We build handling, palletising and welding cells, run them in our customers' plants, and pay for every stop and repair ourselves.
We need a long-reach six-axis industrial arm for floor mounting. The control cabinet exists and isn't part of this request.

1. Payload 20 kg, with its centre of gravity up to 75 mm in front of the tool face and 75 mm off the last axis.
2. Reach 3,106 mm, from the swivel axis to the wrist's bend axis.
3. Speed at least 160°/s on the three main axes and 350°/s on the three wrist axes.
4. Stations stand all round the arm, so it must swing through a full 360°.
5. Repeatability ±0.2 mm at the tool face.
6. Mass at most 550 kg, because some cells stand on platforms.
7. It bolts to our floor plates: eight M20 studs, at the corners of two rectangles, 385 mm fore and aft by 320 mm across, and 230 by 400 mm. Tools fit ISO 9409-1-40-4-M6.
8. Cabinet cables end in heavy-duty hoods of size 16 B (power, 380 V) and 10 B (signals).
9. Twelve 24 V, 1 A cores and 6 bar air must be available at the elbow, through MS3102 shell 20 and G3/8 connections.
10. Dust and splash water: IP54 for the body, IP67 for the wrist.
11. If a main axis runs into the end of its travel at full speed, reach and load, it must be stopped mechanically. The main structure must survive, and the repair must need only small, cheap parts.
12. Worn wrist cables must be replaceable on site without renewing the rest of the cabling.
13. The arm must still know its position after a month without power.
14. We'll take 400 a year. The aim is USD 20,000 per arm, without the cabinet.

---

## What 20 kg at 3.1 m asks of each axis

The load's centre lies up to √(180² + 75²) = 195 mm from the bend axis, with the tool face 105 mm ahead of that axis. The bend axis therefore holds 20 × 9.81 × 0.195 = 38 N m, plus about 2 N m for the wrist itself. Twist holds 20 × 9.81 × 0.075 = 15 N m.

Reach comes from 145 mm of shoulder offset, a 1,150 mm lower arm, and a forearm 1,800 mm long set 200 mm above the elbow axis: 145 + 1,150 + √(200² + 1,800²) = 3,106 mm.

Stretched out level, the load alone puts 20 × 9.81 × 3.16 = 620 N m on the shoulder. With the links I estimate 2.7 kN m there and 0.95 kN m at the elbow.

## Where the layout could have gone otherwise

| Choice | Taken | Weighed | Why the other loses |
|---|---|---|---|
| Shoulder | Motor and reducer alone | Spring or gas balancer | The drive holds the estimated load; a balancer adds cost, mass and a wearing part |
| Swivel stop | Dog that swings 23° each way | Fixed block between two buffers | Block, buffers and pin take (40 + 2 × 42 + 30)/200 rad = 44° out of the circle |
| Roll | Shaft turning inside a still forearm tube | Whole forearm turns at the elbow | The load alone would put 20 × 9.81 × 1.94 = 380 N m on the roll reducer's bearing |
| Bend and twist motors | In the wrist fork | At the elbow, with nested shafts | Saves 2 × 1.7 × 9.81 × 1.55 = 52 N m at the elbow, but needs long shafts and more gears, with their play |

The lower arm stands on one side only. It steps outward by about 70 mm on its inner face, so that the folded elbow passes it.

## Six drives

| Axis | Estimated need, N m | Drive gives, rated / peak, N m | Ratio | Speed |
|---|---|---|---|---|
| Swivel | acceleration only | 1,700 / 4,100 | 115 | 165°/s |
| Shoulder | 2,700 | 3,130 / 7,800 | 141 | 178°/s |
| Elbow | 950 | 1,110 / 2,750 | 121 | 178°/s |
| Roll | 40 | 62 / 185 | 70 | 400°/s |
| Bend | 40 | 44 / 96 | 80 | 400°/s |
| Twist | 15 | 21 / 44 | 50 | 600°/s |

The shoulder motor gives 28.4 × 141 × 0.8 = 3,200 N m at rest, so its reducer sets the rating. At 178°/s it turns at 4,183 rpm; wound for 82 V per 1,000 rpm, it needs 343 of the 380 V.

The main axes have cycloidal reducers, whose angular-contact bearings also carry the links. The wrist has strain-wave units, chosen for low play. Twelve M12 hold the turret by friction: 12 × 60 kN × 0.15 × 0.119 m = 12.9 kN m, against a 4.1 kN m peak.

In the lower arm's slimmest section, with a modulus of about 183,000 mm³, even the shoulder's whole 2.7 kN m would bring only 2,700,000/183,000 = 15 MPa. At work, stiffness and castable walls of 11 mm set its size. A blow on the shoulder's stop can bring 155,000 × 212/183,000 = 180 MPa; the iron's grade must suit that, and the swivel's sideways blow is still to be worked out, and may ask for thicker walls.

## A shaft through the forearm

The roll shaft is a 70 × 5 mm steel tube with turned ends. The roll reducer's bearing carries the rear end. A ball bearing carries the front and slides in its collar as the aluminium tube warms. Under rated elbow torque I estimate 260 N m at the front weld. The tube's section modulus is 15,500 mm³, so the stress swings by 2 × 260,000/15,500 = 34 MPa as the shaft turns. A fully fused butt weld bears 41 MPa indefinitely, but peak torque could bring 34 × 2,750/1,110 = 84 MPa. Its life over real cycles must be calculated, and the tube thickened if that falls short.

## Ends of travel that fold

The main axes end on pieces of 40 × 20 × 3 mm box tube, 42 mm long, which can fold by 27 mm. Steel ones crush at about 105 kN, so they absorb 105 × 0.027 = 2.8 kJ. At 180°/s, which its motor could give, the swivel would bring all of that at full reach and load, by my estimate. Its amplifier is therefore set to 165°/s: 2.8 × (165/180)² = 2.35 kJ folds a buffer by 2.35/105 = 22 mm and leaves 16% in hand, if the drive is cut in time: its peak torque would add 4.1 × 0.022/0.2 = 0.45 kJ and use that up. The cabinet's cut-off delay has to be checked. Longer buffers would keep the speed, but they need a longer dog, or the pin slips past its nose, and a pivot further out, because the nose all but touches the swivel reducer's flange. The elbow brings about 0.7 kJ and gets aluminium ones. A fitter changes one with a single M5 screw.

## Pieces and how they are made

| Pieces | Material | Process, and what it asks |
|---|---|---|
| Base | cast iron | Sand cast, milled; 1.5° draft |
| Turret, lower arm | ductile iron | Sand cast with cores; the arm's two reducer seats bored in one setting |
| Elbow housing, forearm tube, fork, wrist housing | aluminium A356, T6 | Sand cast with cores; washers under the screws that clamp these castings |
| Rear and side covers | aluminium A356 | Sand cast |
| Connector box, guards, saddles, stop plate | DC01, S235, S355 | Laser cut and bent or welded |
| Gears | 16MnCr5 | Hobbed, case hardened, ground; swivel and roll flanks honed |
| Shaft ends | S355 | Turned, welded, then ground in line |
| Wrist flanges and trunnion | C45 | Turned; seal tracks ground |

The price aim decides for sand casting: 400 a year pays for patterns, but not for dies of this size. It also leaves out the balancer, gives all three wrist axes the same 400 W motor, and makes the buffers from sawn tube.

Motors, reducers, mitre gears, belts, bearings, seals and connectors are bought.

## Cables through moving joints

The harness rises through the hollow swivel reducer. About 1.1 m of loose, greased wires takes the full turn there. It then loops past the shoulder in a sleeve, climbs the lower arm and enters the elbow. The wrist's leads run through the roll shaft and part from the arm's at three unlike plugs behind a hatch. They are threaded from there, so these three plugs stay in the elbow. The motors' plugs may not pass the 25 mm holes on the way in one piece. They come as loose housings, which the fitter puts on to the crimped contacts after threading. The cores are numbered, as those of the three motors have the same colours.

## Building and servicing it

1. Bolt the stop plate and swivel reducer to the base. Lower the turret over two long dowels, which lead it before it meets the gear's bearing and seal.
2. Add the swivel motor, the shoulder drive and lower arm, then the elbow housing with its drive.
3. Slide the roll drive and shaft in from behind; fit the forearm tube, front bearing and collar.
4. Draw the wrist leads through from the hatch and put on their motor plugs; fit fork and wrist.
5. Mount the connector box; fit the arm's cables, the bend and twist motors with their belts, and the covers; zero each axis with a pin, key or gauge.

Each reducer has its own grease inlet and outlet.

## Check against the request

1. Payload: met at rest, by estimate; the tightest axis is bend, 40 of 44 N m, of which only the wrist's 2 N m is a guess. For motion, each axis's mean torque over a work cycle is still to be found.
2. Reach: met, 3,106 mm.
3. Speed: met, 165°/s and 400°/s at the slowest axes, against 160 and 350.
4. Full circle: met, 360°, with hard stops 1.3° beyond each end. With the lower arm tilted past 133°, which only a raised base allows, the controller must bar some swivel angles, because the arm would meet the connector box.
5. Repeatability: to be tested.
6. Mass: met, 495 of 550 kg.
7. Floor plate and tool face: met, eight 22 mm holes at 385 × 320 and 230 × 400 mm; four M6 on a 40 mm circle.
8. Cabinet cables: met, 16 B and 10 B sockets at the rear of the base.
9. Elbow services: met, twelve 1 A cores on the shell 20 socket's 14 contacts, and an 8 × 5 mm hose to the G3/8 port.
10. IP54 and IP67: to be tested.
11. End stops: to be tested; the crush forces are only worked out, and the swivel's blow on the lower arm is not yet. The swivel's buffers suffice if the drive is cut in time and a crush test shows 2.35/0.027 = 87 kN or more in the mean; if not, buffers, dog and stop plate have to grow. The bolted-on swivel stop plate yields locally in a full blow and must be checked with the buffer; if it stays bent, it has to be thicker.
12. Wrist cables: to be tested; they unplug behind the hatch and the fork comes off at eight M6 screws, but threading new leads and putting on their motor plugs has to be tried on the first arm.
13. Position: met; six encoders draw 6 × 40 µA × 720 h = 0.17 Ah, and one cell of the three-cell pack holds about 2 Ah.
14. Price: not costed; quotes must show before release whether USD 20,000 holds. Sand castings, common wrist motors, sawn buffers and the missing balancer serve it.

Three more weak spots stay open. The shoulder and the elbow have about 14% in hand at rest, which the work cycle must fit. The wrist axes have only the controller's limits. The controller must also keep the wrist off the base, which it can reach. The buyer has yet to say whether the cabinet can do both; if not, the wrist needs hard stops, and the shoulder and elbow shorter travels.

## Crush test before release

It has to cover the swivel's buffer and stop plate together, and it holds up the arm's release.

design.py (build123d, millimetres) builds the pieces and their assembly, and ends with product, the parts list, where each made piece names the folder of its shop programs. Its other words: bodies: what moves as one, the first standing still; joins: how the copies of a body hold; joints: a tree, each at 0 in the pose drawn; stops: copies that meet at the end of a range; couples: gears, screws, belts and cables; followers: pushed along until they touch; order: each copy with the way it comes from, and how far; show: about six seconds of the product at work; stands: false if it is held, hung or bolted down; mounted: what a wall, door or bench holds; pushed: stays until it is moved on; yearly: how many are made in a year; spec: the ratings, loads, sizes and flows of such a product; drives: what moves each axis; tools: tool points with their payload; harnesses: wires and cables with their ends, holds and runs, cut to length. Part 1 of 5:

FILE: design.py
"""Six-axis long-reach arm: 20 kg payload, 3106 mm reach. Axes S (swivel), L (shoulder), U (elbow), R (roll), B (bend), T (twist)."""

import math
from bisect import bisect
from collections import namedtuple
from dataclasses import dataclass, field
from functools import cache

from build123d import *


# ---------------------------------------------------------------- Axes and pose
SHOULDER_X, SHOULDER_Z = 145, 540
ARM_LENGTH, ELBOW_OFFSET, FOREARM_LENGTH, FLANGE_X = 1150, 200, 1800, 105
LEAN, RISE, BEND = -28, 30, 100  # lower arm from upright, forearm above level, wrist down from straight
TRAVEL = {"S": (-180, 180), "L": (-90, 135), "U": (-80, 206), "R": (-190, 190), "B": (-140, 140), "T": (-360, 360)}

# ---------------------------------------------------------------- Shop practice
DRAFT, STOCK = 1.5, 3  # of sand castings
SLOPE = math.tan(math.radians(DRAFT))
PLAY, TIGHT, LEAD_IN = 0.04, 0.012, 0.5  # a pilot is this much under its bore; grip of a pressed bearing ring; chamfer of a seat
O_LEAD_IN, GASKET_T, GASKET_GAP = 1.5, 1.5, 1.2  # chamfer that an O-ring passes; a flat gasket free, and squeezed by a fifth
PITCH = {3: 0.5, 4: 0.7, 5: 0.8, 6: 1, 8: 1.25, 10: 1.5, 12: 1.75, 16: 2}
CLEAR = {3: 3.4, 4: 4.5, 5: 5.5, 6: 6.6, 8: 9, 10: 11, 12: 13.5, 16: 17.5}
HEAD = {3: 5.5, 4: 7, 5: 8.5, 6: 10, 8: 13, 10: 16, 12: 18, 16: 24}
SOCKET = {3: 2.5, 4: 3, 5: 4, 6: 5, 8: 6, 10: 8, 12: 10, 16: 14}
KEYS = {10: (3, 1.2), 14: (5, 2), 24: (8, 3), 35: (10, 3)}  # DIN 6885: width, and height over the shaft
KEY_ROOM = 0.3
WASHER = {4: (4.3, 9, 0.8), 5: (5.3, 10, 1), 6: (6.4, 12, 1.6), 10: (10.5, 20, 2)}  # ISO 7089
LIP_TAPER, NIP = (3, 1), 0.3  # length and depth of the taper that a seal's lip climbs; a clamped flange stands this much out of its seat
SLOT_LENGTH, GUIDE_HOLE = {4: 4.6, 6: 7, 10: 12}, {4: 4.3, 10: 10.6}  # by the dowel's size: the slot for the one that clocks, and the hole for a second that only guides
HOME_PIN, HOME_KEY = 10, 4  # each axis is zeroed with a pin, key or two-pin gauge that enters both its links at 0 degrees

# ---------------------------------------------------------------- Bought drives and their gearing
Servo = namedtuple("Servo", "frame flange pilot pilot_l pcd screw stator brake encoder encoder_d shaft shoulder shaft_l tap")
SERVO_S = Servo(176, 18, 114.3, 3, 200, 12, 118, 42, 46, 104, 35, 6, 55, 8)
SERVO_L = SERVO_S._replace(stator=134)
SERVO_U = Servo(130, 12, 110, 4, 145, 8, 108, 36, 40, 84, 24, 6, 40, 6)
SERVO_WRIST = Servo(60, 6, 50, 3, 70, 5, 68, 30, 22, 54, 14, 12, 26.5, 5)

# Cycloidal reducers: z = 0 is the seat of the case's flange, +z the output's side
Cycloid = namedtuple("Cycloid", "pilot pilot_l flange flange_t nose nose_l carrier out out_l bore pcd count screw out_pcd out_angles out_screw")
RV_S = Cycloid(285, 45, 347, 16, 296, 30, 262, 275, 38, 100, 322, 12, 12, 238, (18, 36, 54, 72), 12)
RV_L = Cycloid(284, 56, 325, 23, 280, 58, 240, 245, 66, 56, 304, 16, 12, 190, (42, 60, 78), 16)
RV_U = Cycloid(186, 32, 221, 20, 186, 42, 154, 160, 48, 42, 204, 16, 8, 136, (36, 52, 68, 84), 10)
RV_PINS, RV_S_RATIO, DISC_BORES = 40, 33.86, {RV_L: 166, RV_U: 112}

Mesh = namedtuple("Mesh", "module pinion wheel start end")  # start, end: the pinion's teeth, from the motor's face
MESH_S, MESH_L, MESH_U, MESH_R = Mesh(2, 30, 102, 56, 75), Mesh(1.5, 18, 63, 130, 152), Mesh(1, 20, 60, 88, 104), Mesh(1, 45, 63, 12, 27)
BACKLASH = 0.08  # off each tooth
FLANK_STOCK, FLANK_GRADE = 0.04, 6  # pairs S and R run at 10 and 11 m/s: the hob leaves this on every flank, and an outside gear shop power hones it off after the quench, to this grade of ISO 1328
WAVE_RATIO = {"R": 50, "B": 80, "T": 50}
MITRE_MODULE, MITRE_TEETH, MITRE_SPIRAL = 1.5, 20, 35
MITRE_BORE, MITRE_HUB, MITRE_FRONT, MITRE_BACK = 10, 24, 10, 30  # front and back from the cones' apex
BELT_PITCH, BELT_WIDTH, PULLEY_TEETH, PULLEY_D, PULLEY_FLANGE, PULLEY_L = 5, 9, 24, 37.06, 43, 15  # HTD 5M

# ---------------------------------------------------------------- Base
FOOT_T, BASE_TOP, BASE_WALL = 25, 210, 17
CONE_R = (199, 184)
ANCHORS, ANCHOR_D = [(192.5, 160), (115, 200)], 22  # for M20, mirrored to all four lobes
FOOT_QUARTER = [(208, 88, 60), (238, 165, 45), (201, 223, 60), (116, 245, 45), (58, 212, 60)]
BLOCK_X, BLOCK_HALF = -215, 130  # the flat at the rear that carries the connector box
BOX_END, BOX_TOP, BOX_SKIRT, BOX_FLOOR = -362, 204, 34, 6
FRAME_T, PANEL_T = 8, 5
Bulkhead = namedtuple("Bulkhead", "y z screws")  # a heavy-duty socket's middle, and the distance between its screws
POWER_SOCKET, SIGNAL_SOCKET = Bulkhead(74, 68, 103), Bulkhead(-74, 58, 83)  # sizes 16 B and 10 B
USER_Z, AIR_Z, BASE_EARTHS = 50, 104, [(30, 181), (-60, 181)]
USER_FLANGE, USER_FLANGE_T, USER_PITCH, USER_THREAD = 38, 3, 29.4, (31.75, 1.411)  # MS3102 receptacle, shell 20
USER_BARREL, USER_HOLE = 28.6, 30  # its rear barrel, and the cut-out for that
BOX_PLUG_AT, BOX_PLUG_D = (-298, -90), 16
BOARD_AT, BOARD_SIZE, BOARD_HOLES, SPACER_L = (-48, 158), (76, 44), (68, 36), 8
BATTERY_AT, BATTERY_SIZE = (50, 158), (46, 52, 16)
BOND_AT = {"base": [(66, 181)], "flange": [(98, 100), (-98, 120)], "plate": [(-96, 120)]}  # M6 for the wires that earth the box and its plate

# ---------------------------------------------------------------- Hard stops of S, L and U
# A buffer is a piece of box tube that folds up endwise, by 27 mm at most, and is renewed after a blow. It sets the force on all that holds it:
# 105 kN in the mean and 155 at most in steel (S, L), 49 and 78 in aluminium (U). A motor's peak torque leaves it straight.
# At full speed, reach and load S brings 2.35 kJ, L 2.3 and U 0.7, which take 22, 22 and 14 mm; the brakes take what the rotors bring
BUFFER_W, BUFFER_H, BUFFER_WALL, BUFFER_L, BUFFER_SCREW_X = 40, 20, 3, 42, 8
BUFFER_CORNER, ELBOW_BUFFER_CORNER = 6, 0
Stop = namedtuple("Stop", "axis axis_z radius seat_y spare")  # on the lower arm: the buffers' middle from the axis, their seat, and the degrees that they lie past the travel
L_STOP, U_STOP = Stop("L", 0, 212, -102, 1), Stop("U", ARM_LENGTH, -137, -117, 1.5)
STOP_LUG_HALF, STOP_LEDGE_HALF, STOP_WALL, STOP_ROOM, U_STOP_BAR = 30, 45, 22, 4, 60
STOP_FACE = STOP_LUG_HALF + BUFFER_L
DOG_X, DOG_PLATE_T, DOG_T, DOG_HALF, DOG_L, DOG_SWING, DOG_BUFFER_AT = -300, 10, 20, 20, 124, 23, 86
DOG_NOSE = (14, 12)  # bevel, along and across: on it the pin lifts the dog off the buffer where the last turn left it
PIVOT_D, PIVOT_L, PIVOT_M, PIVOT_HEAD = 20, 10, 16, (30, 14)
DOG_DOWEL, DOG_DOWEL_PLAY = (30, 55, 28), 0.1  # size in the base, length, size in the plate; both take the blow, so they have play there and no slot
S_STOP_R, STOP_D, STOP_OUT, STOP_SEAT_D, STOP_SEAT, STOP_GRIP = 200, 30, 20, 44, 60, 0.05

# ---------------------------------------------------------------- Turret
PLATTER_R, PLATTER_Z = 228, (243, 296)
TURRET_PARTING = -45
PLATTER_PLAN = [(PLATTER_R, TURRET_PARTING, 100), (PLATTER_R - 6, 140, 150), (150, 234, 14), (-130, 234, 40), (6 - PLATTER_R, 130, 150), (-PLATTER_R, TURRET_PARTING, 100),
                (10 - PLATTER_R, -135, 150), (-110, -224, 100), (110, -224, 150), (PLATTER_R - 10, -135, 150)]
RING_R, RING_Y, L_SEAT_Y, L_DOME_Y = 183, (-85, -15), -62, 18
S_MOTOR_ANGLE, S_MOTOR_Z, L_MOTOR_Y = 110, 330, 28
GUARD_PAD_Z = 335
SIDE_PAD_Y, SIDE_PAD_TOP = (-235, 250), 316
SIDE_PAD_ROOF = 36  # over the pocket behind the right pad, which it feeds as the casting freezes
SHIPPING_SCREWS = [(x, z) for x in (-20, 64) for z in (273, 295)]  # M12 in both side pads, for the brackets by which the robot is slung or forked
LUG_HALF, LUG_EYE = 14, (198, 742)  # the lug on the ring; its M16 takes the hoist ring that lifts the turret

# ---------------------------------------------------------------- Lower arm: z runs from shoulder to elbow
HUB_Y, HUB_R, DISH_Y = (-238, -100), (137, 164), -170
HEAD_Y, HEAD_R, HEAD_TURN = (-182, -136), 97, 30
ARM_WALL = 11
ARM_ROWS = [  # z, outer face, inner face, half width at the outer and at the inner side
    (0, -233, -108, 134, 150), (90, -233, -108, 122, 140), (180, -234, -107, 98, 112), (300, -235, -106, 88, 93),
    (420, -236, -106, 86, 90), (550, -241, -107, 85, 88), (660, -254, -138, 85, 87), (760, -264, -172, 85, 86),
    (900, -265, -175, 88, 88), (970, -265, -163, 92, 91), (1040, -265, -143, 93, 91), (1150, -265, -141, 89, 89)]
ARM_PADS = [(-238, 150, 316), (-268, 752, 956)]  # for the harness brackets: face, from z, to z
ARM_PAD_HALF, ARM_PAD_RIM = 50, 7  # each is cored out from behind, but for this rim
CORE_HOLES, CORE_HOLE_D = [(-107.5, 330), (-176, 850)], 70  # in the inner face: y, z
HUB_EYE_Y, HUB_EYE_ANGLE = -179, 10  # M12 for the eye bolt that lifts the arm

# ---------------------------------------------------------------- Elbow housing: x runs along the forearm
ELBOW_HALF, ELBOW_WALL = 90, 11
ELBOW_REAR, ELBOW_NOSE, ELBOW_CHIN, ELBOW_UNDER = 15, 300, 198, -58
ELBOW_SIDE = [(ELBOW_REAR - 5, 90, 4), (62, 90, 18), (88, 62, 18), (88, -54, 14), (178, -54, 16), (196, 22, 14), (176, 52, 22), (196, 88, 30), (258, 88, 14), (258, 300, 4), (ELBOW_REAR - 5, 300, 4)]
U_RING_R, U_SEAT_Y, U_MOTOR_Y = 116, -92, -32
SIDE_MOUNT = [(86, 198), (69, 170)]  # two M6 for the user's hose clamp
ELBOW_BOSS_Y, ELBOW_EARTHS, TIE_BAR_AT, TIE_BAR_L = -66, [(120, 146), (92, 146)], (155, 146), 90  # behind the hatch
GEAR_CASE_T, REAR_COVER_L, R_MOTOR_ANGLE = 38, 132, 45
LEAD_HOLE = (60, -60)  # through the roll gear case

# ---------------------------------------------------------------- Forearm
TUBE_R, TUBE_WALL = 53, 8
ROOT_R, ROOT_T, CONE_END, TUBE_END = 93, 18, 460, 1189
COLLAR_R, COLLAR_T, COLLAR_GAP, ROLL_FLANGE_T = 71, 32, 2, 8
DRAIN_AT, DRAIN_R = (TUBE_END - 32, 0), 58
SHAFT_D, SHAFT_WALL, SHAFT_X = 70, 5, (100, 1090)
WELD_GAP, WELD_LAND, WELD_ANGLE = 2.5, 1, 30  # the tube's butt welds: root gap, root face, bevel of each side
ROOT_PILOT, FRONT_BEARING, BEARING_FLOAT = 120, (75, 105, 16), 1.5  # a 6915, free to slide as the tube warms

# ---------------------------------------------------------------- Wrist: x from the wrist centre
FORK_START = TUBE_END + COLLAR_T + COLLAR_GAP + ROLL_FLANGE_T - FOREARM_LENGTH
FORK_FLANGE_T, NECK = 9, 80
FLUTE_X, FLUTE_W, FLUTE_DEPTH = (-542, -430), 32, 3  # the hollow along each side of the neck
FORK_REAR, FORK_R, FORK_HALF, FORK_FLOOR, FORK_GAP = -362, 53, 72, 60, 47
B_MOTOR_X, T_MOTOR_X, MOTOR_PLATE_T = -300, -200, 6
COVER_T, COVER_RIM, COVER_BOSS, COVER_SEAT = 25, 5, 15, 11
BARREL_R, BARREL_HALF, BARREL_SEAT, NOSE_R, NOSE_END, CAP_END = 47, 45, 32, 44, 68, 96

# ---------------------------------------------------------------- Harness
GUARD_T, SHEET, STRAP = 6, 3, 1.5
HOSE_D, TRUNK_D, SLEEVE_D, SADDLE_W = 46, 36, 30, 30
HOSE_X, HOSE_HOLDS = -19, [(-302, 218, 0), (-324, 780, 22)]  # on the lower arm: y, z, and the tilt that leads the hose outside the elbow guard's sweep
TURRET_HOLD, ARCH_HOLD = (-156, -292, 392), (-127, 9, 455)
ELBOW_ENTRY, ELBOW_GUARD_ANGLE, ELBOW_HOSE_Y = (200, 162), 22, -304


# ================================================================ Modelling features
def side(y, way=-1):
    """The plane at y that faces -y (sketch x, z) or +y (sketch x, -z)."""
    return Plane((0, y, 0), x_dir=(1, 0, 0), z_dir=(0, way, 0))


def level(z, way=1):
    """The plane at z that faces up (sketch x, y) or down (sketch x, -y)."""
    return Plane((0, 0, z), x_dir=(1, 0, 0), z_dir=(0, 0, way))


def across(x, way=1):
    """The plane at x that faces forward (sketch y, z) or back (sketch -y, z)."""
    return Plane((x, 0, 0), x_dir=(0, way, 0), z_dir=(way, 0, 0))


def polar(r, angle, centre=(0, 0)):
    return centre[0] + r * math.cos(math.radians(angle)), centre[1] + r * math.sin(math.radians(angle))


def circle_of(d, count, first=0, centre=(0, 0)):
    return [polar(d / 2, first + 360 * k / count, centre) for k in range(count)]


def oblong(u0, u1, v0, v1, r):
    return [(u0, v0, r), (u1, v0, r), (u1, v1, r), (u0, v1, r)]


def outline(corners):
    """The face inside corners (u, v) or (u, v, radius)."""
    points, arcs, edges = [Vector(*c[:2]) for c in corners], [], []
    for k, (p, corner) in enumerate(zip(points, corners)):
        r = corner[2] if len(corner) > 2 else 0
        back, on = (points[k - 1] - p).normalized(), (points[(k + 1) % len(points)] - p).normalized()
        half = math.radians(back.get_angle(on)) / 2
        arcs.append((p + back * (r / math.tan(half)), p + (back + on).normalized() * (r / math.sin(half) - r), p + on * (r / math.tan(half))) if r else (p, None, p))
    for (a, middle, b), following in zip(arcs, arcs[1:] + arcs[:1]):
        if middle is not None:
            edges.append(Edge.make_three_point_arc(a, middle, b))
        if (following[0] - b).length > 1e-5:
            edges.append(Edge.make_line(b, following[0]))
    face = Face(Wire(edges))
    return face if face.normal_at().Z > 0 else -face


def prism(plane, corners, height):
    return Solid.extrude(plane * outline(corners), plane.z_dir * height)


def turned(corners, plane=Plane.XY):
    """The section (r, z) or (r, z, radius) revolved about the plane's normal."""
    return Solid.revolve(plane * (Plane.XZ * outline(corners)), 360, Axis(plane.origin, plane.z_dir))


def inset(corners, by, least=1):
    """The same outline, smaller by so much all round."""
    points = [Vector(*c[:2]) for c in corners]
    turn = math.copysign(1, sum(a.cross(b).Z for a, b in zip(points, points[1:] + points[:1])))
    out = []
    for k, (p, corner) in enumerate(zip(points, corners)):
        a, b = (p - points[k - 1]).normalized(), (points[(k + 1) % len(points)] - p).normalized()
        q = p + Vector(0, 0, turn).cross(a + b) * (by / (1 + a.dot(b)))
        out.append((q.X, q.Y, max(corner[2] - by * math.copysign(1, turn * a.cross(b).Z), least)))
    return out


def drafted(plane, corners, up, down=0, edge=0, draft=DRAFT):
    """A cast block that narrows both ways from the plane, with its end edges rounded."""
    face = plane * outline(corners)
    with BuildPart(mode=Mode.PRIVATE) as block:
        extrude(face, up, dir=plane.z_dir, taper=draft)
        if down:
            extrude(-face, down, dir=-plane.z_dir, taper=draft)
        if edge:
            ends = block.faces().sort_by(Axis(plane.origin, plane.z_dir))
            fillet(ends[-1].edges() + (ends[0].edges() if down else []), edge)
    return block.part


def gabled(plane, u0, u1, reach=400):
    """A slab from u0 to u1 whose faces fall away to both sides of the parting at v = 0."""
    fall = reach * math.tan(math.radians(1.1))
    return prism(plane.offset(-reach), [(u0, 0), (u0 + fall, -reach), (u1 - fall, -reach), (u1, 0), (u1 - fall, reach), (u0 + fall, reach)], 2 * reach)


def blend(part, body, radius):
    """Adds the body to the part in hand, and rounds the seam between them."""
    before = part.part
    add(body)
    fillet(new_edges(before, body, combined=part.part), radius)


def smooth(rows, count):
    """Rows at even steps, on curves that pass through the given ones and never overshoot them."""
    rates = [[(v - u) / (b[0] - a[0]) for u, v in zip(a, b)] for a, b in zip(rows, rows[1:])]
    slopes = [rates[0], *([2 * p * q / (p + q) if p * q > 0 else 0 for p, q in zip(a, b)] for a, b in zip(rates, rates[1:])), rates[-1]]
    for i in range(count):
        z = rows[0][0] + (rows[-1][0] - rows[0][0]) * i / (count - 1)
        k = min(bisect([r[0] for r in rows], z), len(rows) - 1) - 1
        h = rows[k + 1][0] - rows[k][0]
        t = (z - rows[k][0]) / h
        yield [(1 + 2 * t) * (1 - t) ** 2 * a + t * (1 - t) ** 2 * h * p + t * t * (3 - 2 * t) * b + t * t * (t - 1) * h * q for a, b, p, q in zip(rows[k], rows[k + 1], slopes[k], slopes[k + 1])]


# ---------------------------------------------------------------- Machined features: each lies on a plane that looks out of the metal
@dataclass
class Facing:
    """A flat face: the stock inside the outline is taken off."""
    plane: Plane
    corners: list
    land: float = 0  # width of the rim, if the middle is hollow
    stock: float = STOCK + 3

    def solids(self):
        return [prism(self.plane, self.corners, self.stock)]


@dataclass
class Bore:
    """A round seat. cored: the size of the hole that is there already; a seat has a lead-in and is finished to H7."""
    plane: Plane
    d: float
    depth: float
    at: tuple = (0, 0)
    cored: float = 0
    seat: bool = True
    lead_in: float = LEAD_IN

    def solids(self):
        r, c = self.d / 2, self.lead_in * self.seat
        mouth = [(r, -c), (r + c, 0)] if c else [(r, 0)]
        return [turned([(0, -self.depth), (r, -self.depth), *mouth, (0, 0)], self.plane.shift_origin(self.plane.from_local_coords(self.at)))]


@dataclass
class Pocket:
    plane: Plane
    corners: list
    depth: float
    land: float = 0

    def solids(self):
        return [prism(self.plane.offset(-self.depth), self.corners, self.depth)]


class DowelSlot(Pocket):
    """A pocket whose flanks are finished to take a dowel."""


@dataclass
class Holes:
    """kind: "drill", "ream", "tap" (d and depth are the thread's) or "spot" (flat-bottomed: a counterbore or spot face)."""
    plane: Plane
    points: list
    d: float
    depth: float
    kind: str = "drill"
    through: bool = False
    pitch: float = 0
    run_out: float = 1  # a blind hole is drilled this much deeper than it is reamed

    def lead(self):
        return self.pitch or PITCH[self.d]

    def drill(self):
        """Size and depth of the drilled hole."""
        if self.kind == "tap":
            return round(self.d - self.lead() + 0.001, 1), self.depth + (0 if self.through else 2 * self.lead())
        return (self.d - 0.2, self.depth + (0 if self.through else self.run_out)) if self.kind == "ream" else (self.d, self.depth)

    def solids(self):
        r, (core, deep) = self.d / 2, self.drill()
        if self.through or self.kind == "spot":
            floor = [(0, -self.depth)]
        else:
            floor = [(0, -deep - 0.182 * core)] + ([(core / 2, -deep), (core / 2, -self.depth)] if deep > self.depth else [])
        hole = turned([*floor, (r, -self.depth), (r, 0), (0, 0)])
        return [hole.moved(self.plane.location * Pos(*p)) for p in self.points]


def machine(cuts):
    """Takes the features off the part in hand."""
    for kinds in (Facing, (Pocket, Bore), Holes):
        if solids := [solid for cut in cuts if isinstance(cut, kinds) for solid in cut.solids()]:
            add(solids, mode=Mode.SUBTRACT)


def disc(d, at=(0, 0)):
    return oblong(at[0] - d / 2, at[0] + d / 2, at[1] - d / 2, at[1] + d / 2, d / 2)


def tapped(plane, points, m, depth, through=False, pitch=0):
    return Holes(plane, points, m, depth, "tap", through, pitch)


def cleared(plane, points, m, depth):
    return Holes(plane, points, CLEAR[m], depth, through=True)


def sunk(plane, points, m, seat, depth):
    """Clearance holes, counterbored down to the seat."""
    return [Holes(plane, points, HEAD[m] + (1 if m < 8 else 2), seat, "spot"), cleared(plane.offset(-seat), points, m, depth - seat)]


def dowel_slot(plane, at, d, depth, centre=(0, 0)):
    """It points at the pilot, or first dowel, that centres the piece: the dowel in it only clocks"""
    outward, half, wide = math.degrees(math.atan2(at[1] - centre[1], at[0] - centre[0])), SLOT_LENGTH[d] / 2, (d + PLAY) / 2
    return DowelSlot(plane, [(*polar(v, outward + 90, polar(u, outward, at)), r) for u, v, r in oblong(-half, half, -wide, wide, wide)], depth)


def home_slot(plane, floor, depth, angle=0):
    """A key slot for zeroing, from the radius `floor` out through the rim."""
    return Pocket(plane.rotated((0, 0, angle)), oblong(floor, floor + 12, -HOME_KEY / 2, HOME_KEY / 2, HOME_KEY / 2), depth)


def grease_port(plane, points, m, depth):
    """The thread of a nipple or plug, and the passage from it into a grease room."""
    return [tapped(plane, points, m, m, pitch=1), Holes(plane.offset(-m - 2), points, m / 2 + 1, depth - m - 2, through=True)]


def flipped(points):
    """The same points as seen on a plane that looks the other way."""
    return [(p[0], -p[1], *p[2:]) for p in points]


def from_behind(points):
    return [(-p[0], *p[1:]) for p in points]


# ---------------------------------------------------------------- Turned pieces and gears
@dataclass
class Round:
    """A turned piece along z from start. outer, inner: steps of (diameter, up to z). Every outside edge is chamfered, but for screw holes.

    tapers, flares: {z: (length, depth)} for the outer and inner edges that have a longer chamfer. grooves: (diameter, from z, to z) in the outside."""
    start: float
    outer: list
    inner: list = ()
    tapers: dict = field(default_factory=dict)
    flares: dict = field(default_factory=dict)
    grooves: list = ()

    def line(self, steps, way):
        corners, z = [(steps[0][0] / 2 - 2 * way, self.start)], self.start
        for d, end in steps:
            corners, z = corners + [(d / 2, z), (d / 2, end)], end
        corners.append((corners[-1][0] - 2 * way, z))
        out = []
        for a, b, c in zip(corners, corners[1:], corners[2:]):
            back, on = Vector(*a) - Vector(*b), Vector(*c) - Vector(*b)
            size = LEAD_IN if min(back.length, on.length) > 1.2 else 0.2
            length, depth = (self.tapers if way > 0 else self.flares).get(b[1], (size, size))
            out += [tuple(Vector(*b) + v.normalized() * (length if v.Y else depth))[:2] for v in (back, on)] if b[0] > (0 if way > 0 else 4.5) and way * on.cross(back).Z > 0 else [b]
        return out

    def lines(self):
        """The outer and the inner outline (r, z)."""
        return self.line(self.outer, 1), self.line(self.inner or [(0, self.outer[-1][1])], -1)

    def solid(self):
        outer, inner = self.lines()
        for d, z0, z1 in self.grooves:
            k = next(k for k, (_, z) in enumerate(outer) if z > z0)
            outer[k:k] = [(outer[k][0], z0), (d / 2, z0), (d / 2, z1), (outer[k][0], z1)]
        return turned(outer + inner[::-1])


def centres(mesh):
    return mesh.module * (mesh.pinion + mesh.wheel) / 2


def cut_teeth(module, teeth, z0, z1):
    """Cuts 20 degree involute gaps into the part in hand; a tooth stands on +x."""
    pitch = module * teeth / 2
    base, root, tip = pitch * math.cos(math.radians(20)), pitch - 1.25 * module, pitch + module + 0.2
    involute = lambda r: math.tan(a := math.acos(min(base / r, 1))) - a
    half = lambda r: math.degrees((math.pi * module / 2 + BACKLASH) / (2 * pitch) + involute(r) - involute(pitch))
    radii = [max(root, base) + (tip - max(root, base)) * (k / 4) ** 1.5 for k in range(5)]
    flanks = [[Vector(*polar(r, way * half(r)), z0) for r in radii] for way in (1, -1)]
    floor = [flanks[0][0], *(Vector(*polar(root, way * half(root)), z0) for way in (1, -1) if root < base), flanks[1][0]]
    edges = [*map(Edge.make_spline, flanks), *map(Edge.make_line, floor, floor[1:]), Edge.make_line(flanks[0][-1], flanks[1][-1])]
    gap = Solid.extrude(Face(Wire(edges)), (0, 0, z1 - z0))
    add([gap.rotate(Axis.Z, (k + 0.5) * 360 / teeth) for k in range(teeth)], mode=Mode.SUBTRACT)


def cut_mitre_teeth(hand):
    """Cuts 20 degree gaps that wind along a spiral about the cones' apex, which is the origin."""
    pitch = MITRE_MODULE * MITRE_TEETH / 2
    cone = pitch * math.sqrt(2)
    involute = lambda r: math.tan(a := math.acos(min(cone * math.cos(math.radians(20)) / r, 1))) - a
    half = lambda h: (cone + h) * ((math.pi * MITRE_MODULE / 2 + BACKLASH) / (2 * cone) + involute(cone + h) - involute(cone))
    heights = [MITRE_MODULE * f for f in (-1.1, -0.7, -0.3, 0.1, 0.5, 1)]
    flank = [(math.sqrt((pitch + h / math.sqrt(2)) ** 2 - half(h) ** 2), half(h), pitch - h / math.sqrt(2)) for h in heights]
    wound = lambda p: p.rotate(Axis.Z, hand * math.degrees(math.sqrt(2) * math.tan(math.radians(MITRE_SPIRAL)) * math.log(p.length / cone)))

    def flat(z):
        flanks = [[wound(Vector(r, way * w, h) * (z / h)) for r, w, h in flank] for way in (1, -1)]
        return Wire([*map(Edge.make_spline, flanks), Edge.make_line(flanks[0][0], flanks[1][0]), Edge.make_line(flanks[0][-1], flanks[1][-1])])

    gap = Solid.make_loft([flat(MITRE_FRONT - 1 + 2 * k) for k in range(6)])
    add([gap.rotate(Axis.Z, (k + 0.5) * 360 / MITRE_TEETH) for k in range(MITRE_TEETH)], mode=Mode.SUBTRACT)


def keyway(shaft, z0, z1, room=KEY_ROOM):
    """A key on +x, or with room the way for it."""
    width, over = KEYS[shaft]
    half = width / 2 - (0 if room else 0.01)
    return prism(level(z0), oblong(0, shaft / 2 + over + room, -half, half, 0), z1 - z0)


# ---------------------------------------------------------------- Bent sheet
@dataclass
class Leaf:
    """A flat of a bent sheet. folds: (from, to, angle, leaf) or with an inside radius; the next leaf lies left of that edge, with x along it and y away from it."""
    corners: list
    holes: list = ()
    folds: list = ()


Sheet = namedtuple("Sheet", "plane thickness leaf cuts", defaults=((),))


def fold(at, t, leaf):
    flat = outline(leaf.corners)
    add(Solid.extrude(Face(flat.outer_wire(), [outline(h).outer_wire() for h in leaf.holes]), (0, 0, t)).moved(at))
    for p, q, angle, flange, *radius in leaf.folds:
        edge = at * Pos(*p) * Rot(0, 0, math.degrees(math.atan2(q[1] - p[1], q[0] - p[0])))
        pivot = (radius or [t])[0] * math.copysign(1, angle) + t * (angle > 0)
        add(Solid.revolve(Plane.XZ * outline(oblong(0, math.dist(p, q), 0, t, 0)), abs(angle), Axis((0, 0, pivot), (angle, 0, 0))).moved(edge))
        fold(edge * Pos(0, 0, pivot) * Rot(angle, 0, 0) * Pos(0, 0, -pivot), t, flange)


def bent(sheet):
    with BuildPart() as piece:
        fold(sheet.plane.location, sheet.thickness, sheet.leaf)
        machine(sheet.cuts)
    return piece.part


def lathed(blank, cuts=()):
    with BuildPart() as piece:
        add(blank.solid())
        machine(cuts)
    return piece.part


def casting(skin, cores, cuts):
    with BuildPart() as piece:
        add(skin)
        for core in cores:
            add(core, mode=Mode.SUBTRACT)
        machine(cuts)
    return piece.part


# ================================================================ The castings' outsides
def at_stop(stop, way, corners, before=0):
    """Where corners on the lower arm lie on the turret or the elbow housing, as the buffer touches at the low (-1) or high (1) end, or so many degrees before.

    A corner is (ahead of the arm's middle line, outward of the buffer's middle, radius)."""
    angle = TRAVEL[stop.axis][way > 0] + way * (stop.spare - before) + 180 * (stop.radius < 0)
    centre = (SHOULDER_X, SHOULDER_Z) if stop is L_STOP else (0, 0)
    return [(*polar(way * ahead, -angle, polar(abs(stop.radius) + out, 90 - angle, centre)), r) for ahead, out, r in corners]


L_ANVIL = [(STOP_FACE + 50, -60, 8), (STOP_FACE - STOCK, -26, 5), (STOP_FACE - STOCK, 28, 5)]
L_ANVILS = [at_stop(L_STOP, -1, [*L_ANVIL, (STOP_FACE + 60, 4, 8)]), [*at_stop(L_STOP, 1, L_ANVIL), (203, 302, 10), (203, 278, 5), (158, 278, 5)]]
U_ANVIL = [p for way in (-1, 1) for p in at_stop(U_STOP, way, [(STOP_FACE, -25, 4), (STOP_FACE, 25, 4), (STOP_FACE + 10, 28, 4)])[::-way]]


@cache
def base_skin():
    quarter = FOOT_QUARTER
    half = quarter + [(-x, y, r) for x, y, r in reversed(quarter)][:-2] + [(-236, 163, 18), (BLOCK_X - 4, 128, 8)]
    top = BASE_TOP + STOCK
    with BuildPart() as base:
        add(turned([(0, -STOCK), (CONE_R[0], -STOCK), (CONE_R[1], top, 6), (0, top)], Plane.XY.rotated((0, 0, 180))))
        for angle, high in ((45, 192), (-45, 172), (135, 172), (-135, 172)):
            rib = drafted(level(-STOCK), oblong(120, 240, -16, 16, 8), high + STOCK) & prism(side(20), [(140, 10), (224, 10), (204, high - 1, 10), (140, high - 1)], 40)
            rib = rib.solid().fillet(4, [e for e in rib.edges() if e.center().Z > 20 and e.center().X > 170 and abs(e.center().Y) > 8])
            blend(base, rib.rotate(Axis.Z, angle), 6)
        add(drafted(level(-STOCK), oblong(BLOCK_X - 8, -60, -BLOCK_HALF - 8, BLOCK_HALF + 8, 12), top + STOCK))
        add(drafted(level(-STOCK), oblong(-162, -120, -146, 146, 6), 168))
        add(drafted(level(-STOCK), half + [(x, -y, r) for x, y, r in reversed(half)], FOOT_T + STOCK, edge=5))
        add(turned([(0, 20), (CONE_R[0] + 6, 20), (CONE_R[0] + 5.9, FOOT_T + 0.5), (CONE_R[0] - 1.5, FOOT_T + 1, 7), (CONE_R[0] - 4, FOOT_T + 14), (0, FOOT_T + 14)], Plane.XY.rotated((0, 0, 180))))
    return base.part


@cache
def turret_skin():
    parting = side(TURRET_PARTING)
    axis = Plane((SHOULDER_X, 0, SHOULDER_Z), x_dir=(0, 0, -1), z_dir=(0, 1, 0))
    low, high = PLATTER_Z
    face = RING_Y[0] - STOCK
    with BuildPart() as turret:
        add(prism(level(low - 20), PLATTER_PLAN, 120))
        add(prism(across(-300), [(-240, low + 2), (TURRET_PARTING, low - 3), (240, low + 4), (240, high - 16), (TURRET_PARTING, high, 100), (-240, high - 12)], 600), mode=Mode.INTERSECT)
        fillet([e for e in turret.edges() if e.bounding_box().min.Z > high - 20], 12)
        web = [(-170, 275, 6), (216, 275, 6), (212, 314, 12), (274, 335, 30), (302, 410, 90), (326, 500, 14), (150, 560, 6), (-36, 560, 6), (-92, 492, 30), (-72, 390, 80)]
        blend(turret, drafted(parting, web, TURRET_PARTING - face, 8, 3), 6)
        pedestal = [(46, 262, 14), (214, 262, 14), (210, 320, 14), (268, 345, 30), (298, 410, 90), (328, 500, 150), (324, 590, 14), (200, 590, 14), (150, 420, 30), (46, 420, 14)]
        add(drafted(side(TURRET_PARTING, 1), flipped(pedestal), 92, edge=8) & prism(across(0), [(-60, 250), (60, 250), (60, 478), (-30, 560), (-60, 560)], 400))
        add([drafted(parting, anvil, TURRET_PARTING - L_STOP.seat_y + 1, 5, 1) for anvil in L_ANVILS])  # the buffers of L meet these
        add(drafted(side(TURRET_PARTING, 1), flipped(oblong(S_STOP_R - 10, S_STOP_R + 40, low - STOCK + 0.5, 342, 8)), 85, 3, 2))  # boss of the stop pin
        add(drafted(side(TURRET_PARTING, 1), [(-146, -270, 9), (66, -270, 9), (62, -341, 20), (-142, -341, 20)], 266, edge=5))  # deck of motor S, under its whole flange
        add(drafted(parting, [(-186, 262, 8), (-108, 262, 8), (-112, GUARD_PAD_Z + 5, 8), (-182, GUARD_PAD_Z + 5, 8)], 86, 4, 3))  # pad of the guard
        add(drafted(side(TURRET_PARTING, 1), flipped([(-96, 254, 12), (166, 254, 12), (160, 314, 18), (-90, 314, 18)]), SIDE_PAD_Y[1] + STOCK - TURRET_PARTING, edge=4))  # left side pad
        blend(turret, drafted(parting, [(-92, 252, 12), (96, 252, 12), (90, SIDE_PAD_TOP, 18), (-86, SIDE_PAD_TOP, 18)], TURRET_PARTING - SIDE_PAD_Y[0] + STOCK, edge=4), 4)  # right side pad
        add(turned([(0, face - 0.5), (RING_R - 1, face - 0.5, 5), (RING_R, TURRET_PARTING), (RING_R - 1, RING_Y[1], 9), (160, RING_Y[1], 8), (154, L_DOME_Y, 16), (0, L_DOME_Y)], axis))
        blend(turret, drafted(Plane((SHOULDER_X, 0, SHOULDER_Z), x_dir=(1, 0, 0), z_dir=(0, 1, 0)), oblong(-91, 91, -91, 91, 20), L_MOTOR_Y + STOCK, edge=2), 4)
        blend(turret, drafted(parting, [(146, 690, 5), (222, 690, 5), (218, 773, 9), (184, 762, 30), (150, 773, 9)], LUG_HALF, LUG_HALF, 4), 5)  # lug on the ring
    return turret.part


def arm_section(z, outer, inner, wide_outer, wide_inner, wall=0):
    """A box with bevelled corners; both flat sides fall away from the parting at x = 0."""
    half = [(wide_outer - 26, outer + wide_outer * SLOPE, 16), (wide_outer, outer + 26, 16), (wide_inner, inner - 15, 13), (wide_inner - 14, inner - wide_inner * SLOPE, 13)]
    corners = [(0, outer, 100), *half, (0, inner, 100), *((-x, y, r) for x, y, r in reversed(half))]
    return (level(z) * outline(inset(corners, wall))).outer_wire()


def stop_step(stop, low, high, half, margin):
    """A step of the arm's stop lug: from low to high over the buffers' seat."""
    z, wide = stop.axis_z + stop.radius, BUFFER_W / 2 + margin
    return drafted(across(0), oblong(stop.seat_y + low, stop.seat_y + high, z - wide, z + wide, 5), half, half, 2)


@cache
def arm_skin():
    shoulder, elbow = Plane((0, 0, 0), x_dir=(0, 0, -1), z_dir=(0, 1, 0)), Plane((0, 0, ARM_LENGTH), x_dir=(0, 0, 1), z_dir=(0, 1, 0))
    with BuildPart() as arm:
        add(Solid.make_loft([arm_section(*row) for row in smooth(ARM_ROWS, 24)]))
        step = across(0) * outline([(-290, 985), (-236, 1062, 8), (HEAD_Y[0] + 3, 1085, 14), (HEAD_Y[0] + 3, 1200), (-290, 1200)])
        add([Solid.extrude(step, (way * 120, 120 * SLOPE, -120 * SLOPE)) for way in (1, -1)], mode=Mode.SUBTRACT)
        hub = turned([(0, HUB_Y[0]), (HUB_R[0], HUB_Y[0], 14), (HUB_R[1] - 5, -175, 120), (HUB_R[1], HUB_Y[1] + 8, 4), (0, HUB_Y[1] + 8)], shoulder)
        blend(arm, hub & gabled(Plane((0, 0, 0), x_dir=(0, 1, 0), z_dir=(0, 0, 1)), HUB_Y[0] - 20, HUB_Y[1] + 5), 10)
        head = turned([(0, HEAD_Y[0] - 4), (HEAD_R - 2, HEAD_Y[0] - 4, 12), (HEAD_R, HEAD_Y[1] + 6, 4), (0, HEAD_Y[1] + 6)], elbow)
        blend(arm, head & gabled(Plane((0, 0, ARM_LENGTH), x_dir=(0, 1, 0), z_dir=(0, 0, 1)), HEAD_Y[0] - 2, HEAD_Y[1] + 4), 4)
        add(drafted(across(0), [(-232, 1030, 8), (-232, 1058, 8), (HEAD_Y[0] + 6, 1154, 8), (HEAD_Y[0] + 24, 1154, 8), (HEAD_Y[0] + 24, 1030, 8)], 88, 88, 4))  # the cheeks that run out on to the head
        for face, z0, z1 in ARM_PADS:
            blend(arm, drafted(across(0), oblong(face - STOCK - 1, face + 20, z0, z1, 5), ARM_PAD_HALF, ARM_PAD_HALF, 2), 3)
        blend(arm, stop_step(L_STOP, -16, STOCK, STOP_LEDGE_HALF, 4), 4)
        blend(arm, stop_step(U_STOP, -58, -7, U_STOP_BAR, 4), 6)
        add(stop_step(U_STOP, -20, STOCK, STOP_LEDGE_HALF, 3))
        add([stop_step(stop, -6, BUFFER_H + 1 + STOCK, STOP_LUG_HALF + STOCK, 2) for stop in (L_STOP, U_STOP)])
        add(drafted(across(0), oblong(-174, -148, ARM_LENGTH - 108, ARM_LENGTH - 68, 6), 110, edge=2))  # block on the front edge
    return arm.part


def d_section(grow=0):
    """The elbow housing's rear end about the roll axis: round toward the lower arm, square away from it."""
    r = ELBOW_HALF + grow
    return [(-r, -r, r), (r, -r, 26 + grow), (r, r, 26 + grow), (-r, r, r)]


HATCH = oblong(44, 244, 112, 250, 20)


@cache
def elbow_skin():
    roll = Plane((0, 0, ELBOW_OFFSET), x_dir=(0, 1, 0), z_dir=(1, 0, 0))
    top, half, pad = ELBOW_OFFSET + ELBOW_HALF, ELBOW_HALF, STOCK - U_SEAT_Y
    with BuildPart() as elbow:
        add(drafted(side(0), ELBOW_SIDE, half, half, 1.5))
        add(prism(across(-50), [(-half - 0.5, -90), (half + 0.5, -90), (half + 0.5, top - half * SLOPE, 26), (0, top, 200), (-half - 0.5, top - half * SLOPE, half - 4)], 400), mode=Mode.INTERSECT)
        blend(elbow, turned([(0, 240), (half - 5, 240), (half - 5, 272, 4), (ROOT_R - 1.5, 276, 2), (ROOT_R - 1.5, ELBOW_NOSE + 8), (0, ELBOW_NOSE + 8)], roll) & gabled(level(0), 0, ELBOW_NOSE + 4), 6)
        blend(elbow, turned([(0, U_SEAT_Y - STOCK), (U_RING_R - 2, U_SEAT_Y - STOCK, 2), (U_RING_R, U_MOTOR_Y + STOCK, 12), (0, U_MOTOR_Y + STOCK)], side(0, 1)), 3)
        blend(elbow, drafted(side(-70), oblong(140, 252, 100, 212, 14), pad - 70), 4)  # pad of the guard
        blend(elbow, drafted(side(10 - half), U_ANVIL, 12 - half - U_STOP.seat_y, edge=1.5), 2)  # the buffers of U meet this
        add(drafted(side(-70), [(52, 166, 11), (76, 151, 11), (84, 163, 4), (150, 134, 3), (150, 150, 3), (92, 176, 4), (105, 200, 11), (82, 215, 11)], pad - 70))  # pad of the hose clamp, and its rib
        blend(elbow, drafted(side(70, 1), flipped(inset(HATCH, -2)), pad - 70), 4)
        blend(elbow, drafted(side(0), oblong(172, ELBOW_CHIN + 5, -30, 28, 7), 66, 78, 3), 4)  # pad of the user's sockets
        add(drafted(side(0), oblong(104, 162, ELBOW_UNDER, -40, 5), 10, 80, 2))  # pad of the motor leads' grommet
        blend(elbow, drafted(side(0), oblong(104, 160, top - 30, top + 14, 7), 26, 40, 4), 6)  # pad for the user's equipment
    return elbow.part


@cache
def tube_skin():
    back = ELBOW_NOSE + ROOT_T
    with BuildPart() as tube:
        add(turned([(0, ELBOW_NOSE - 8), (ROOT_R, ELBOW_NOSE - 8), (ROOT_R, back + 1.5, 3), (69, back + 4.5, 5), (66, back + 30, 60), (TUBE_R, CONE_END - 30, 200), (TUBE_R, TUBE_END - 18, 4),
                    (COLLAR_R - 5, TUBE_END - 14, 4), (COLLAR_R - 5, TUBE_END + 12), (0, TUBE_END + 12)], across(0)))
        add(gabled(side(0), ELBOW_NOSE - 4, TUBE_END + 8), mode=Mode.INTERSECT)
        add(prism(across(ELBOW_NOSE - 20), disc(126), 20) & gabled(side(0), ELBOW_NOSE - 10, TUBE_END))
        add(drafted(level(-30, -1), disc(22, DRAIN_AT), DRAIN_R + STOCK - 30, edge=2))  # drain boss
        gussets = [(back - 4, 2 - ROOT_R, 2), (back + 14, 2 - ROOT_R, 30), (CONE_END + 20, 6 - TUBE_R, 2), (CONE_END + 20, TUBE_R - 6, 2), (back + 14, ROOT_R - 2, 30), (back - 4, ROOT_R - 2, 2)]
        add(drafted(level(0), gussets, 6, 6))
        add(prism(side(10), gussets, 20) & gabled(across(400), -7.5, 7.5, 200))
    return tube.part


def stadium(r):
    return oblong(FORK_REAR - r, r, -r, r, r)


@cache
def fork_skin():
    back = FORK_START + FORK_FLANGE_T
    half = NECK / 2
    with BuildPart() as fork:
        add(drafted(side(0), stadium(FORK_R + 2), FORK_HALF + 2, FORK_HALF + 2))
        neck = [(0, -half - 1), (half, -half, 16), (half, half, 16), (0, half + 1), (-half, half, 16), (-half, -half, 16)]
        blend(fork, prism(across(back - 4), neck, FORK_REAR - back), 10)
        blend(fork, turned([(0, FORK_START - 8), (COLLAR_R, FORK_START - 8), (COLLAR_R, back + 0.5, 3), (0, back + 9)], across(0)), 4)
        add(gabled(level(0), FORK_START - 3.5, 100), mode=Mode.INTERSECT)
        add([drafted(side(way * (half + 1), -way), oblong(*FLUTE_X, -FLUTE_W / 2, FLUTE_W / 2, 14), FLUTE_DEPTH + 1, edge=4, draft=50) for way in (1, -1)], mode=Mode.SUBTRACT)
    return fork.part


@cache
def barrel_skin():
    """The wrist housing: a barrel on the bend axis, and a nose on the twist axis."""
    end = BARREL_HALF + 2
    with BuildPart() as barrel:
        add(turned([(0, -end), (BARREL_R - 1, -end), (BARREL_R + 0.3, 0, 60), (BARREL_R - 1, end), (0, end)], Plane((0, 0, 0), x_dir=(-1, 0, 0), z_dir=(0, 1, 0))))
        add(turned([(0, 0), (NOSE_R, 0), (NOSE_R, NOSE_END + 8), (0, NOSE_END + 8)], across(0)) & gabled(level(0), -50, NOSE_END + 3))
    return barrel.part


@cache
def side_cover_skin():
    with BuildPart() as cover:
        add(drafted(level(-2), stadium(FORK_R), COVER_RIM + 4, edge=1.5))
        add(drafted(level(0), stadium(FORK_R - 3), COVER_T, edge=10, draft=6))
        with Locations(*COVER_SCREWS):
            add(drafted(level(-2), disc(16), COVER_BOSS + 2, edge=2, draft=3))
    return cover.part


REAR_SCREWS = [(-58, 58), (-58, -58), (82, -24), (16, 82), (28, -82)]


@cache
def rear_cover_skin():
    with BuildPart() as cover:
        add(drafted(level(0, -1), d_section(-1.5), REAR_COVER_L, edge=14))
        add([turned([(0, 0), (8, 0), (12, REAR_COVER_L + 1), (0, REAR_COVER_L + 1)], level(0, -1)).moved(Pos(*p)) for p in REAR_SCREWS], mode=Mode.SUBTRACT)
        add(drafted(level(2, -1), d_section(), 12))
    return cover.part


# ================================================================ Hole patterns that two pieces share
def case_bolts(rv, centre=(0, 0)):
    return circle_of(rv.pcd, rv.count, 180 / rv.count, centre)


def carrier_bolts(rv, centre=(0, 0), turn=0):
    """Three groups, between the three crankshafts."""
    return [polar(rv.out_pcd / 2, turn + group + a, centre) for group in (0, 120, 240) for a in rv.out_angles]


def motor_bolts(servo, centre=(0, 0), turn=0):
    return circle_of(servo.pcd, 4, 45 + turn, centre)


L_AXIS, L_AXIS_BACK = (SHOULDER_X, SHOULDER_Z), (SHOULDER_X, -SHOULDER_Z)
S_MOTOR_AT, R_MOTOR_AT = polar(centres(MESH_S), S_MOTOR_ANGLE), polar(centres(MESH_R), R_MOTOR_ANGLE)
S_DOWELS, S_DOWEL_IN, S_DOWEL_OUT = [polar(RV_S.out_pcd / 2, a) for a in (225, 345)], 16, 24  # they lead the turret down before it meets the gear's bearing and seal
CARRIER_DOWELS = {RV_L: (10, 110, 51), RV_U: (6, 58, 60)}  # diameter, radius, angle; each is four diameters long
ROOT_DOWEL, FORK_DOWEL, B_DOWELS, NOSE_DOWEL = [polar(82, 225)], [(0, 61)], circle_of(40, 2, 90), circle_of(71, 1)
S_HOME, L_HOME, U_HOME = [(-158, 114)], (16, 210), (0, 88)  # L and U from their axes
BOX_SCREWS = [(y, z) for y in (-98, 98) for z in (66, 180)]
PLATE_SCREWS = [(y, z) for y in (-118, 118) for z in (20, 105, 190)] + [(y, z) for y in (-38, 38) for z in (BOX_FLOOR + 8, BOX_TOP - 8)]

DOG_SCREWS, DOG_DOWELS = [(-192, y) for y in (-119, 119)], [(-182, y) for y in (-91, 91)]
TURRET_GUARD_SCREWS, ARCH_SCREWS, TIE_POST = [(-169, -112), (-129, -112)], [(-120, -2), (-94, -2)], [(-40, 238)]
S_PASSAGE, S_VENT, TURRET_EARTH, TURRET_EARTH_Z = polar(RV_S.out_pcd / 2, 249), [(-68, 18)], [(-180, 0)], 291
L_GREASE, U_GREASE = [polar(112, a, L_AXIS_BACK) for a in (0, 180, 270)], [(-80, 0), (0, 80)]
ROOT_BOLTS, COLLAR_SCREWS, STUB_SCREWS, FORK_BOLTS = circle_of(160, 8, 22.5), circle_of(120, 8, 22.5), circle_of(60, 8), circle_of(122, 8, 22.5)
CASE_SCREWS, CASE_DOWELS = [(-82, 0), (82, 6)], [(-14, 81), (0, -82)]
R_CASE_SCREWS = [polar(66, R_MOTOR_ANGLE + 30 * k) for k in range(1, 12)]
R_OUT_SCREWS, R_GEAR_SCREWS, CENTRE_GEAR_SCREWS, CABLE_TUBE_SCREWS = circle_of(100, 8), circle_of(40.5, 6), circle_of(114, 6), circle_of(116, 4)
HATCH_SCREWS = [(x, z) for x in (56, 144, 232) for z in (122, 240)]
USER_SOCKET_AT, AIR_OUTLET_AT, MOTOR_LEADS_AT = (44, 0), (-32, 0), (133, 52)
COVER_SCREWS = [(FORK_REAR - 2 + 84 * k, z) for k in range(5) for z in (-48, 48)]
CHEEK_SCREWS, B_OUT_SCREWS, TRUNNION_SCREWS = circle_of(82, 8, 22.5), circle_of(32, 8, 22.5), circle_of(58, 4, 45)
NOSE_SCREWS, T_OUT_SCREWS, T_DOWEL = circle_of(71, 6, 30), circle_of(16, 6), [(-19, 0)]
MOTOR_PLATE_SCREWS = [(x, z) for x in (-26, 26) for z in (-38.5, 38.5)]


def carrier_dowel(rv):
    d, r, angle = CARRIER_DOWELS[rv]
    return Holes(level(rv.out_l), [polar(r, angle)], d, 2 * d, "ream", run_out=0)


def carrier_slot(rv, plane, centre=(0, 0), turn=0):
    """In the face that lies against the carrier."""
    d, r, angle = CARRIER_DOWELS[rv]
    return dowel_slot(plane, polar(r, -turn - angle, centre), d, carrier_dowel(rv).depth + 1, centre)


def weep(plane, servo, centre=(0, 0)):
    """A groove under the motor's flange: grease that passes the seal shows outside, and stays out of the brake."""
    return Pocket(plane, oblong(centre[0] - 3.5, centre[0] + 3.5, centre[1] + servo.pilot / 2 - 8, centre[1] + servo.frame / 2 + 2.5, 3.5), servo.pilot_l + 1)


def user_screws(at=(0, 0)):
    return circle_of(USER_PITCH * math.sqrt(2), 4, 45, at)


def bracket_screws(pad):
    return [(x, z) for x in (-8, 32) for z in (pad[1] + 16, pad[2] - 16)]


def about_entry(u, v):
    """A point on the elbow housing's side: u along the harness from where it enters, v across."""
    return polar(v, ELBOW_GUARD_ANGLE + 90, polar(u, ELBOW_GUARD_ANGLE, ELBOW_ENTRY))


ELBOW_GUARD_SCREWS = [(-38, 26), (-42, -30), (20, -34)]

# ================================================================ Base
ANCHOR_HOLES = [(sx * x, sy * y) for sx, sy in ((1, 1), (-1, 1), (-1, -1), (1, -1)) for x, y in ANCHORS]
BASE_DOWELS = Holes(level(0, -1), [(x, y) for x in (-163, 163) for y in (-194, 194)], 16, FOOT_T, "ream", through=True)
REDUCER_TAPS = tapped(level(BASE_TOP), case_bolts(RV_S), RV_S.screw, 34, True)
BOTTOM_D, BOTTOM_Z, BOTTOM_SCREWS = 370, 6, circle_of(354, 6, 30)
BASE_CUTS = [
    Facing(level(0, -1), oblong(-240, 240, -244, 244, 60), land=135, stock=STOCK),
    Holes(level(0, -1), ANCHOR_HOLES, ANCHOR_D, FOOT_T, through=True),
    Bore(level(0, -1), BOTTOM_D + 2, BOTTOM_Z, cored=332, seat=False),
    tapped(level(BOTTOM_Z, -1), BOTTOM_SCREWS, 5, 10),
    Facing(level(BASE_TOP), [(BLOCK_X - 10, -190, 40), (190, -190, 180), (190, 190, 180), (BLOCK_X - 10, 190, 40)], land=125, stock=STOCK),
    Bore(level(BASE_TOP), RV_S.pilot, 34, cored=RV_S.pilot - 12, lead_in=O_LEAD_IN),
    REDUCER_TAPS,
    tapped(level(BASE_TOP), DOG_SCREWS, 12, 24),
    *(Bore(level(BASE_TOP), DOG_DOWEL[0], DOG_DOWEL[1] - DOG_PLATE_T, at) for at in DOG_DOWELS),
    Holes(level(FOOT_T + 2), ANCHOR_HOLES, 38, 4, "spot"),
    Pocket(across(BLOCK_X - 25, -1), oblong(-145, 145, -12, BASE_TOP + 12, 11), 25, land=85),
    tapped(across(BLOCK_X, -1), BOX_SCREWS + from_behind(BASE_EARTHS + BOND_AT["base"]), 6, 12)]


@cache
def base_core():
    """Hollow, open below and toward the connector box"""
    r0, r1 = (r - BASE_WALL for r in CONE_R)
    with BuildPart() as core:
        add(turned([(0, -40), (168, -40), (168, 24, 5), (r0, 24, 6), (r1 + 4, 178, 4), (138, 178, 4), (136, 250), (0, 250)]))
        add(prism(across(BLOCK_X - 45), oblong(-84, 84, 36, 168, 22), 140))
        add(prism(level(30), oblong(BLOCK_X + 18, -90, -114, 114, 16), 144))
        add([prism(level(152), oblong(BLOCK_X - 8, x + 28, y - 30, y + 30, 14), 30) for x, y in DOG_DOWELS], mode=Mode.SUBTRACT)
    return core.part


def make_base():
    return casting(base_skin(), [base_core()], [*BASE_CUTS, BASE_DOWELS])


BOTTOM_COVER = Sheet(level(BOTTOM_Z - STRAP), STRAP, Leaf(disc(BOTTOM_D), [disc(CLEAR[5], p) for p in BOTTOM_SCREWS]))


def make_bottom_cover():
    return bent(BOTTOM_COVER)


# Connector box: a hood and a tray, seam welded to each other and between two thick frames
BOX_X, BOX_FACE, BOX_MOUTH = (BOX_END + FRAME_T, BLOCK_X - GASKET_GAP - FRAME_T), oblong(-BLOCK_HALF, BLOCK_HALF, BOX_FLOOR, BOX_TOP, 2 * SHEET), oblong(-106, 106, BOX_FLOOR + 16, BOX_TOP - 16, 4)


def channel(plane, half, high, holes=()):
    (x0, x1), flat = BOX_X, half - 2 * SHEET
    wall = Leaf(oblong(0, x1 - x0, 0, high - 2 * SHEET, 0))
    return Sheet(plane, SHEET, Leaf(oblong(x0, x1, -flat, flat, 0), holes, [((x0, flat), (x1, flat), 90, wall), ((x1, -flat), (x0, -flat), 90, wall)]))


BOX_HOOD = channel(level(BOX_TOP, -1), BLOCK_HALF, BOX_TOP - BOX_SKIRT, [flipped(disc(BOX_PLUG_D, BOX_PLUG_AT))])
BOX_TRAY = channel(level(BOX_FLOOR), BLOCK_HALF - SHEET, 48)
BOX_FRAME = Sheet(across(BOX_END), FRAME_T, Leaf(BOX_FACE, [BOX_MOUTH]), [tapped(across(BOX_END, -1), PLATE_SCREWS, 6, FRAME_T, True)])
BOX_THROAT = oblong(-86, 86, 34, 192, 6)
BOX_FLANGE = Sheet(across(BOX_X[1]), FRAME_T, Leaf(BOX_FACE, [BOX_THROAT]), [
    cleared(across(BOX_X[1], -1), BOX_SCREWS, 6, FRAME_T), tapped(across(BOX_X[1], -1), from_behind(BOND_AT["flange"]), 6, FRAME_T, True)])
BASE_GASKET = Sheet(across(BLOCK_X - GASKET_T), GASKET_T, Leaf(BOX_FACE, [*(disc(CLEAR[6], p) for p in BOX_SCREWS), BOX_THROAT]))


def socket_screws(socket):
    return [(u, v * socket.screws / 2) for u in (-16, 16) for v in (-1, 1)]


def socket_cut_out(socket):
    half = socket.screws / 2 - 8.5
    return oblong(socket.y - 17.5, socket.y + 17.5, socket.z - half, socket.z + half, 3)


PLATE_X, BULKHEADS = BOX_END - GASKET_GAP, (POWER_SOCKET, SIGNAL_SOCKET)
BOARD_SCREWS = [(BOARD_AT[0] + u * BOARD_HOLES[0] / 2, BOARD_AT[1] + v * BOARD_HOLES[1] / 2) for u in (-1, 1) for v in (-1, 1)]
SOCKET_SCREWS = [(socket.y + u, socket.z + v) for socket in BULKHEADS for u, v in socket_screws(socket)]
CLIP_SCREWS = [(BATTERY_AT[0] + u, BATTERY_AT[1]) for u in (-34, 34)]
CONNECTOR_PLATE = Sheet(across(PLATE_X - PANEL_T), PANEL_T, Leaf(BOX_FACE, [
    *(disc(CLEAR[6], p) for p in PLATE_SCREWS), disc(USER_HOLE, (0, USER_Z)), disc(20.4, (0, AIR_Z)), *map(socket_cut_out, BULKHEADS)]),
    [tapped(across(PLATE_X), BOARD_SCREWS + user_screws((0, USER_Z)), 3, PANEL_T, True), tapped(across(PLATE_X), SOCKET_SCREWS + CLIP_SCREWS, 4, PANEL_T, True),
     tapped(across(PLATE_X), BOND_AT["plate"], 6, PANEL_T, True)])
BOX_GASKET = Sheet(across(BOX_END - GASKET_T), GASKET_T, Leaf(BOX_FACE, [*(disc(CLEAR[6], p) for p in PLATE_SCREWS), BOX_MOUTH]))


def hat(width, span, high, foot, screw, round_top=False):
    """A strap over something span wide and high, with a foot to each side; the first foot lies on -x."""
    edge, hole = span / 2 + 2 * STRAP, CLEAR[screw]
    leg = high - 2 * STRAP - (span / 2 if round_top else STRAP)
    over = lambda length, *fold_: Leaf(oblong(0, width, 0, length, 0), folds=[((0, length), (width, length), *fold_)])
    down = over(leg, 90, Leaf([(0, 0), (width, 0), (width, 2 * foot, 4), (0, 2 * foot, 4)], [disc(hole, (width / 2, foot))]))
    if round_top:
        up = over(leg, -180, down, span / 2)
    else:
        top, tab, middle = over(span - 2 * STRAP, -90, down), Leaf([(0, 0), (14, 0), (14, 8, 3), (0, 8, 3)]), span / 2 - STRAP
        top.folds += [((0, middle - 7), (0, middle + 7), -90, tab), ((width, middle + 7), (width, middle - 7), -90, tab)]
        up = over(leg, -90, top)
    first = [(-edge - 2 * foot, -width / 2, 4), (-edge, -width / 2), (-edge, width / 2), (-edge - 2 * foot, width / 2, 4)]
    return Sheet(level(0), STRAP, Leaf(first, [disc(hole, (-edge - foot, 0))], [((-edge, width / 2), (-edge, -width / 2), 90, up)]))


SADDLE_FOOT = 8
BATTERY_CLIP = hat(BATTERY_SIZE[1] - 2 * STRAP, BATTERY_SIZE[0], BATTERY_SIZE[2], SADDLE_FOOT, 4)
HOSE_SADDLE, TRUNK_SADDLE = (hat(SADDLE_W, d, d, SADDLE_FOOT, 6, True) for d in (HOSE_D, TRUNK_D))
HOSE_EARS, TRUNK_EARS = ([way * (d / 2 + 2 * STRAP + SADDLE_FOOT) for way in (-1, 1)] for d in (HOSE_D, TRUNK_D))

# The bridge reaches from the box into the base, and carries the saddle at the fixed end of the swivel's loop
BRIDGE_X, BRIDGE_RISE, BRIDGE_REACH, BRIDGE_HOLD_X = BLOCK_X - 21, 20, 62, -178
BRIDGE_TOP = BOX_FLOOR + SHEET + BRIDGE_RISE + 4 * PANEL_T
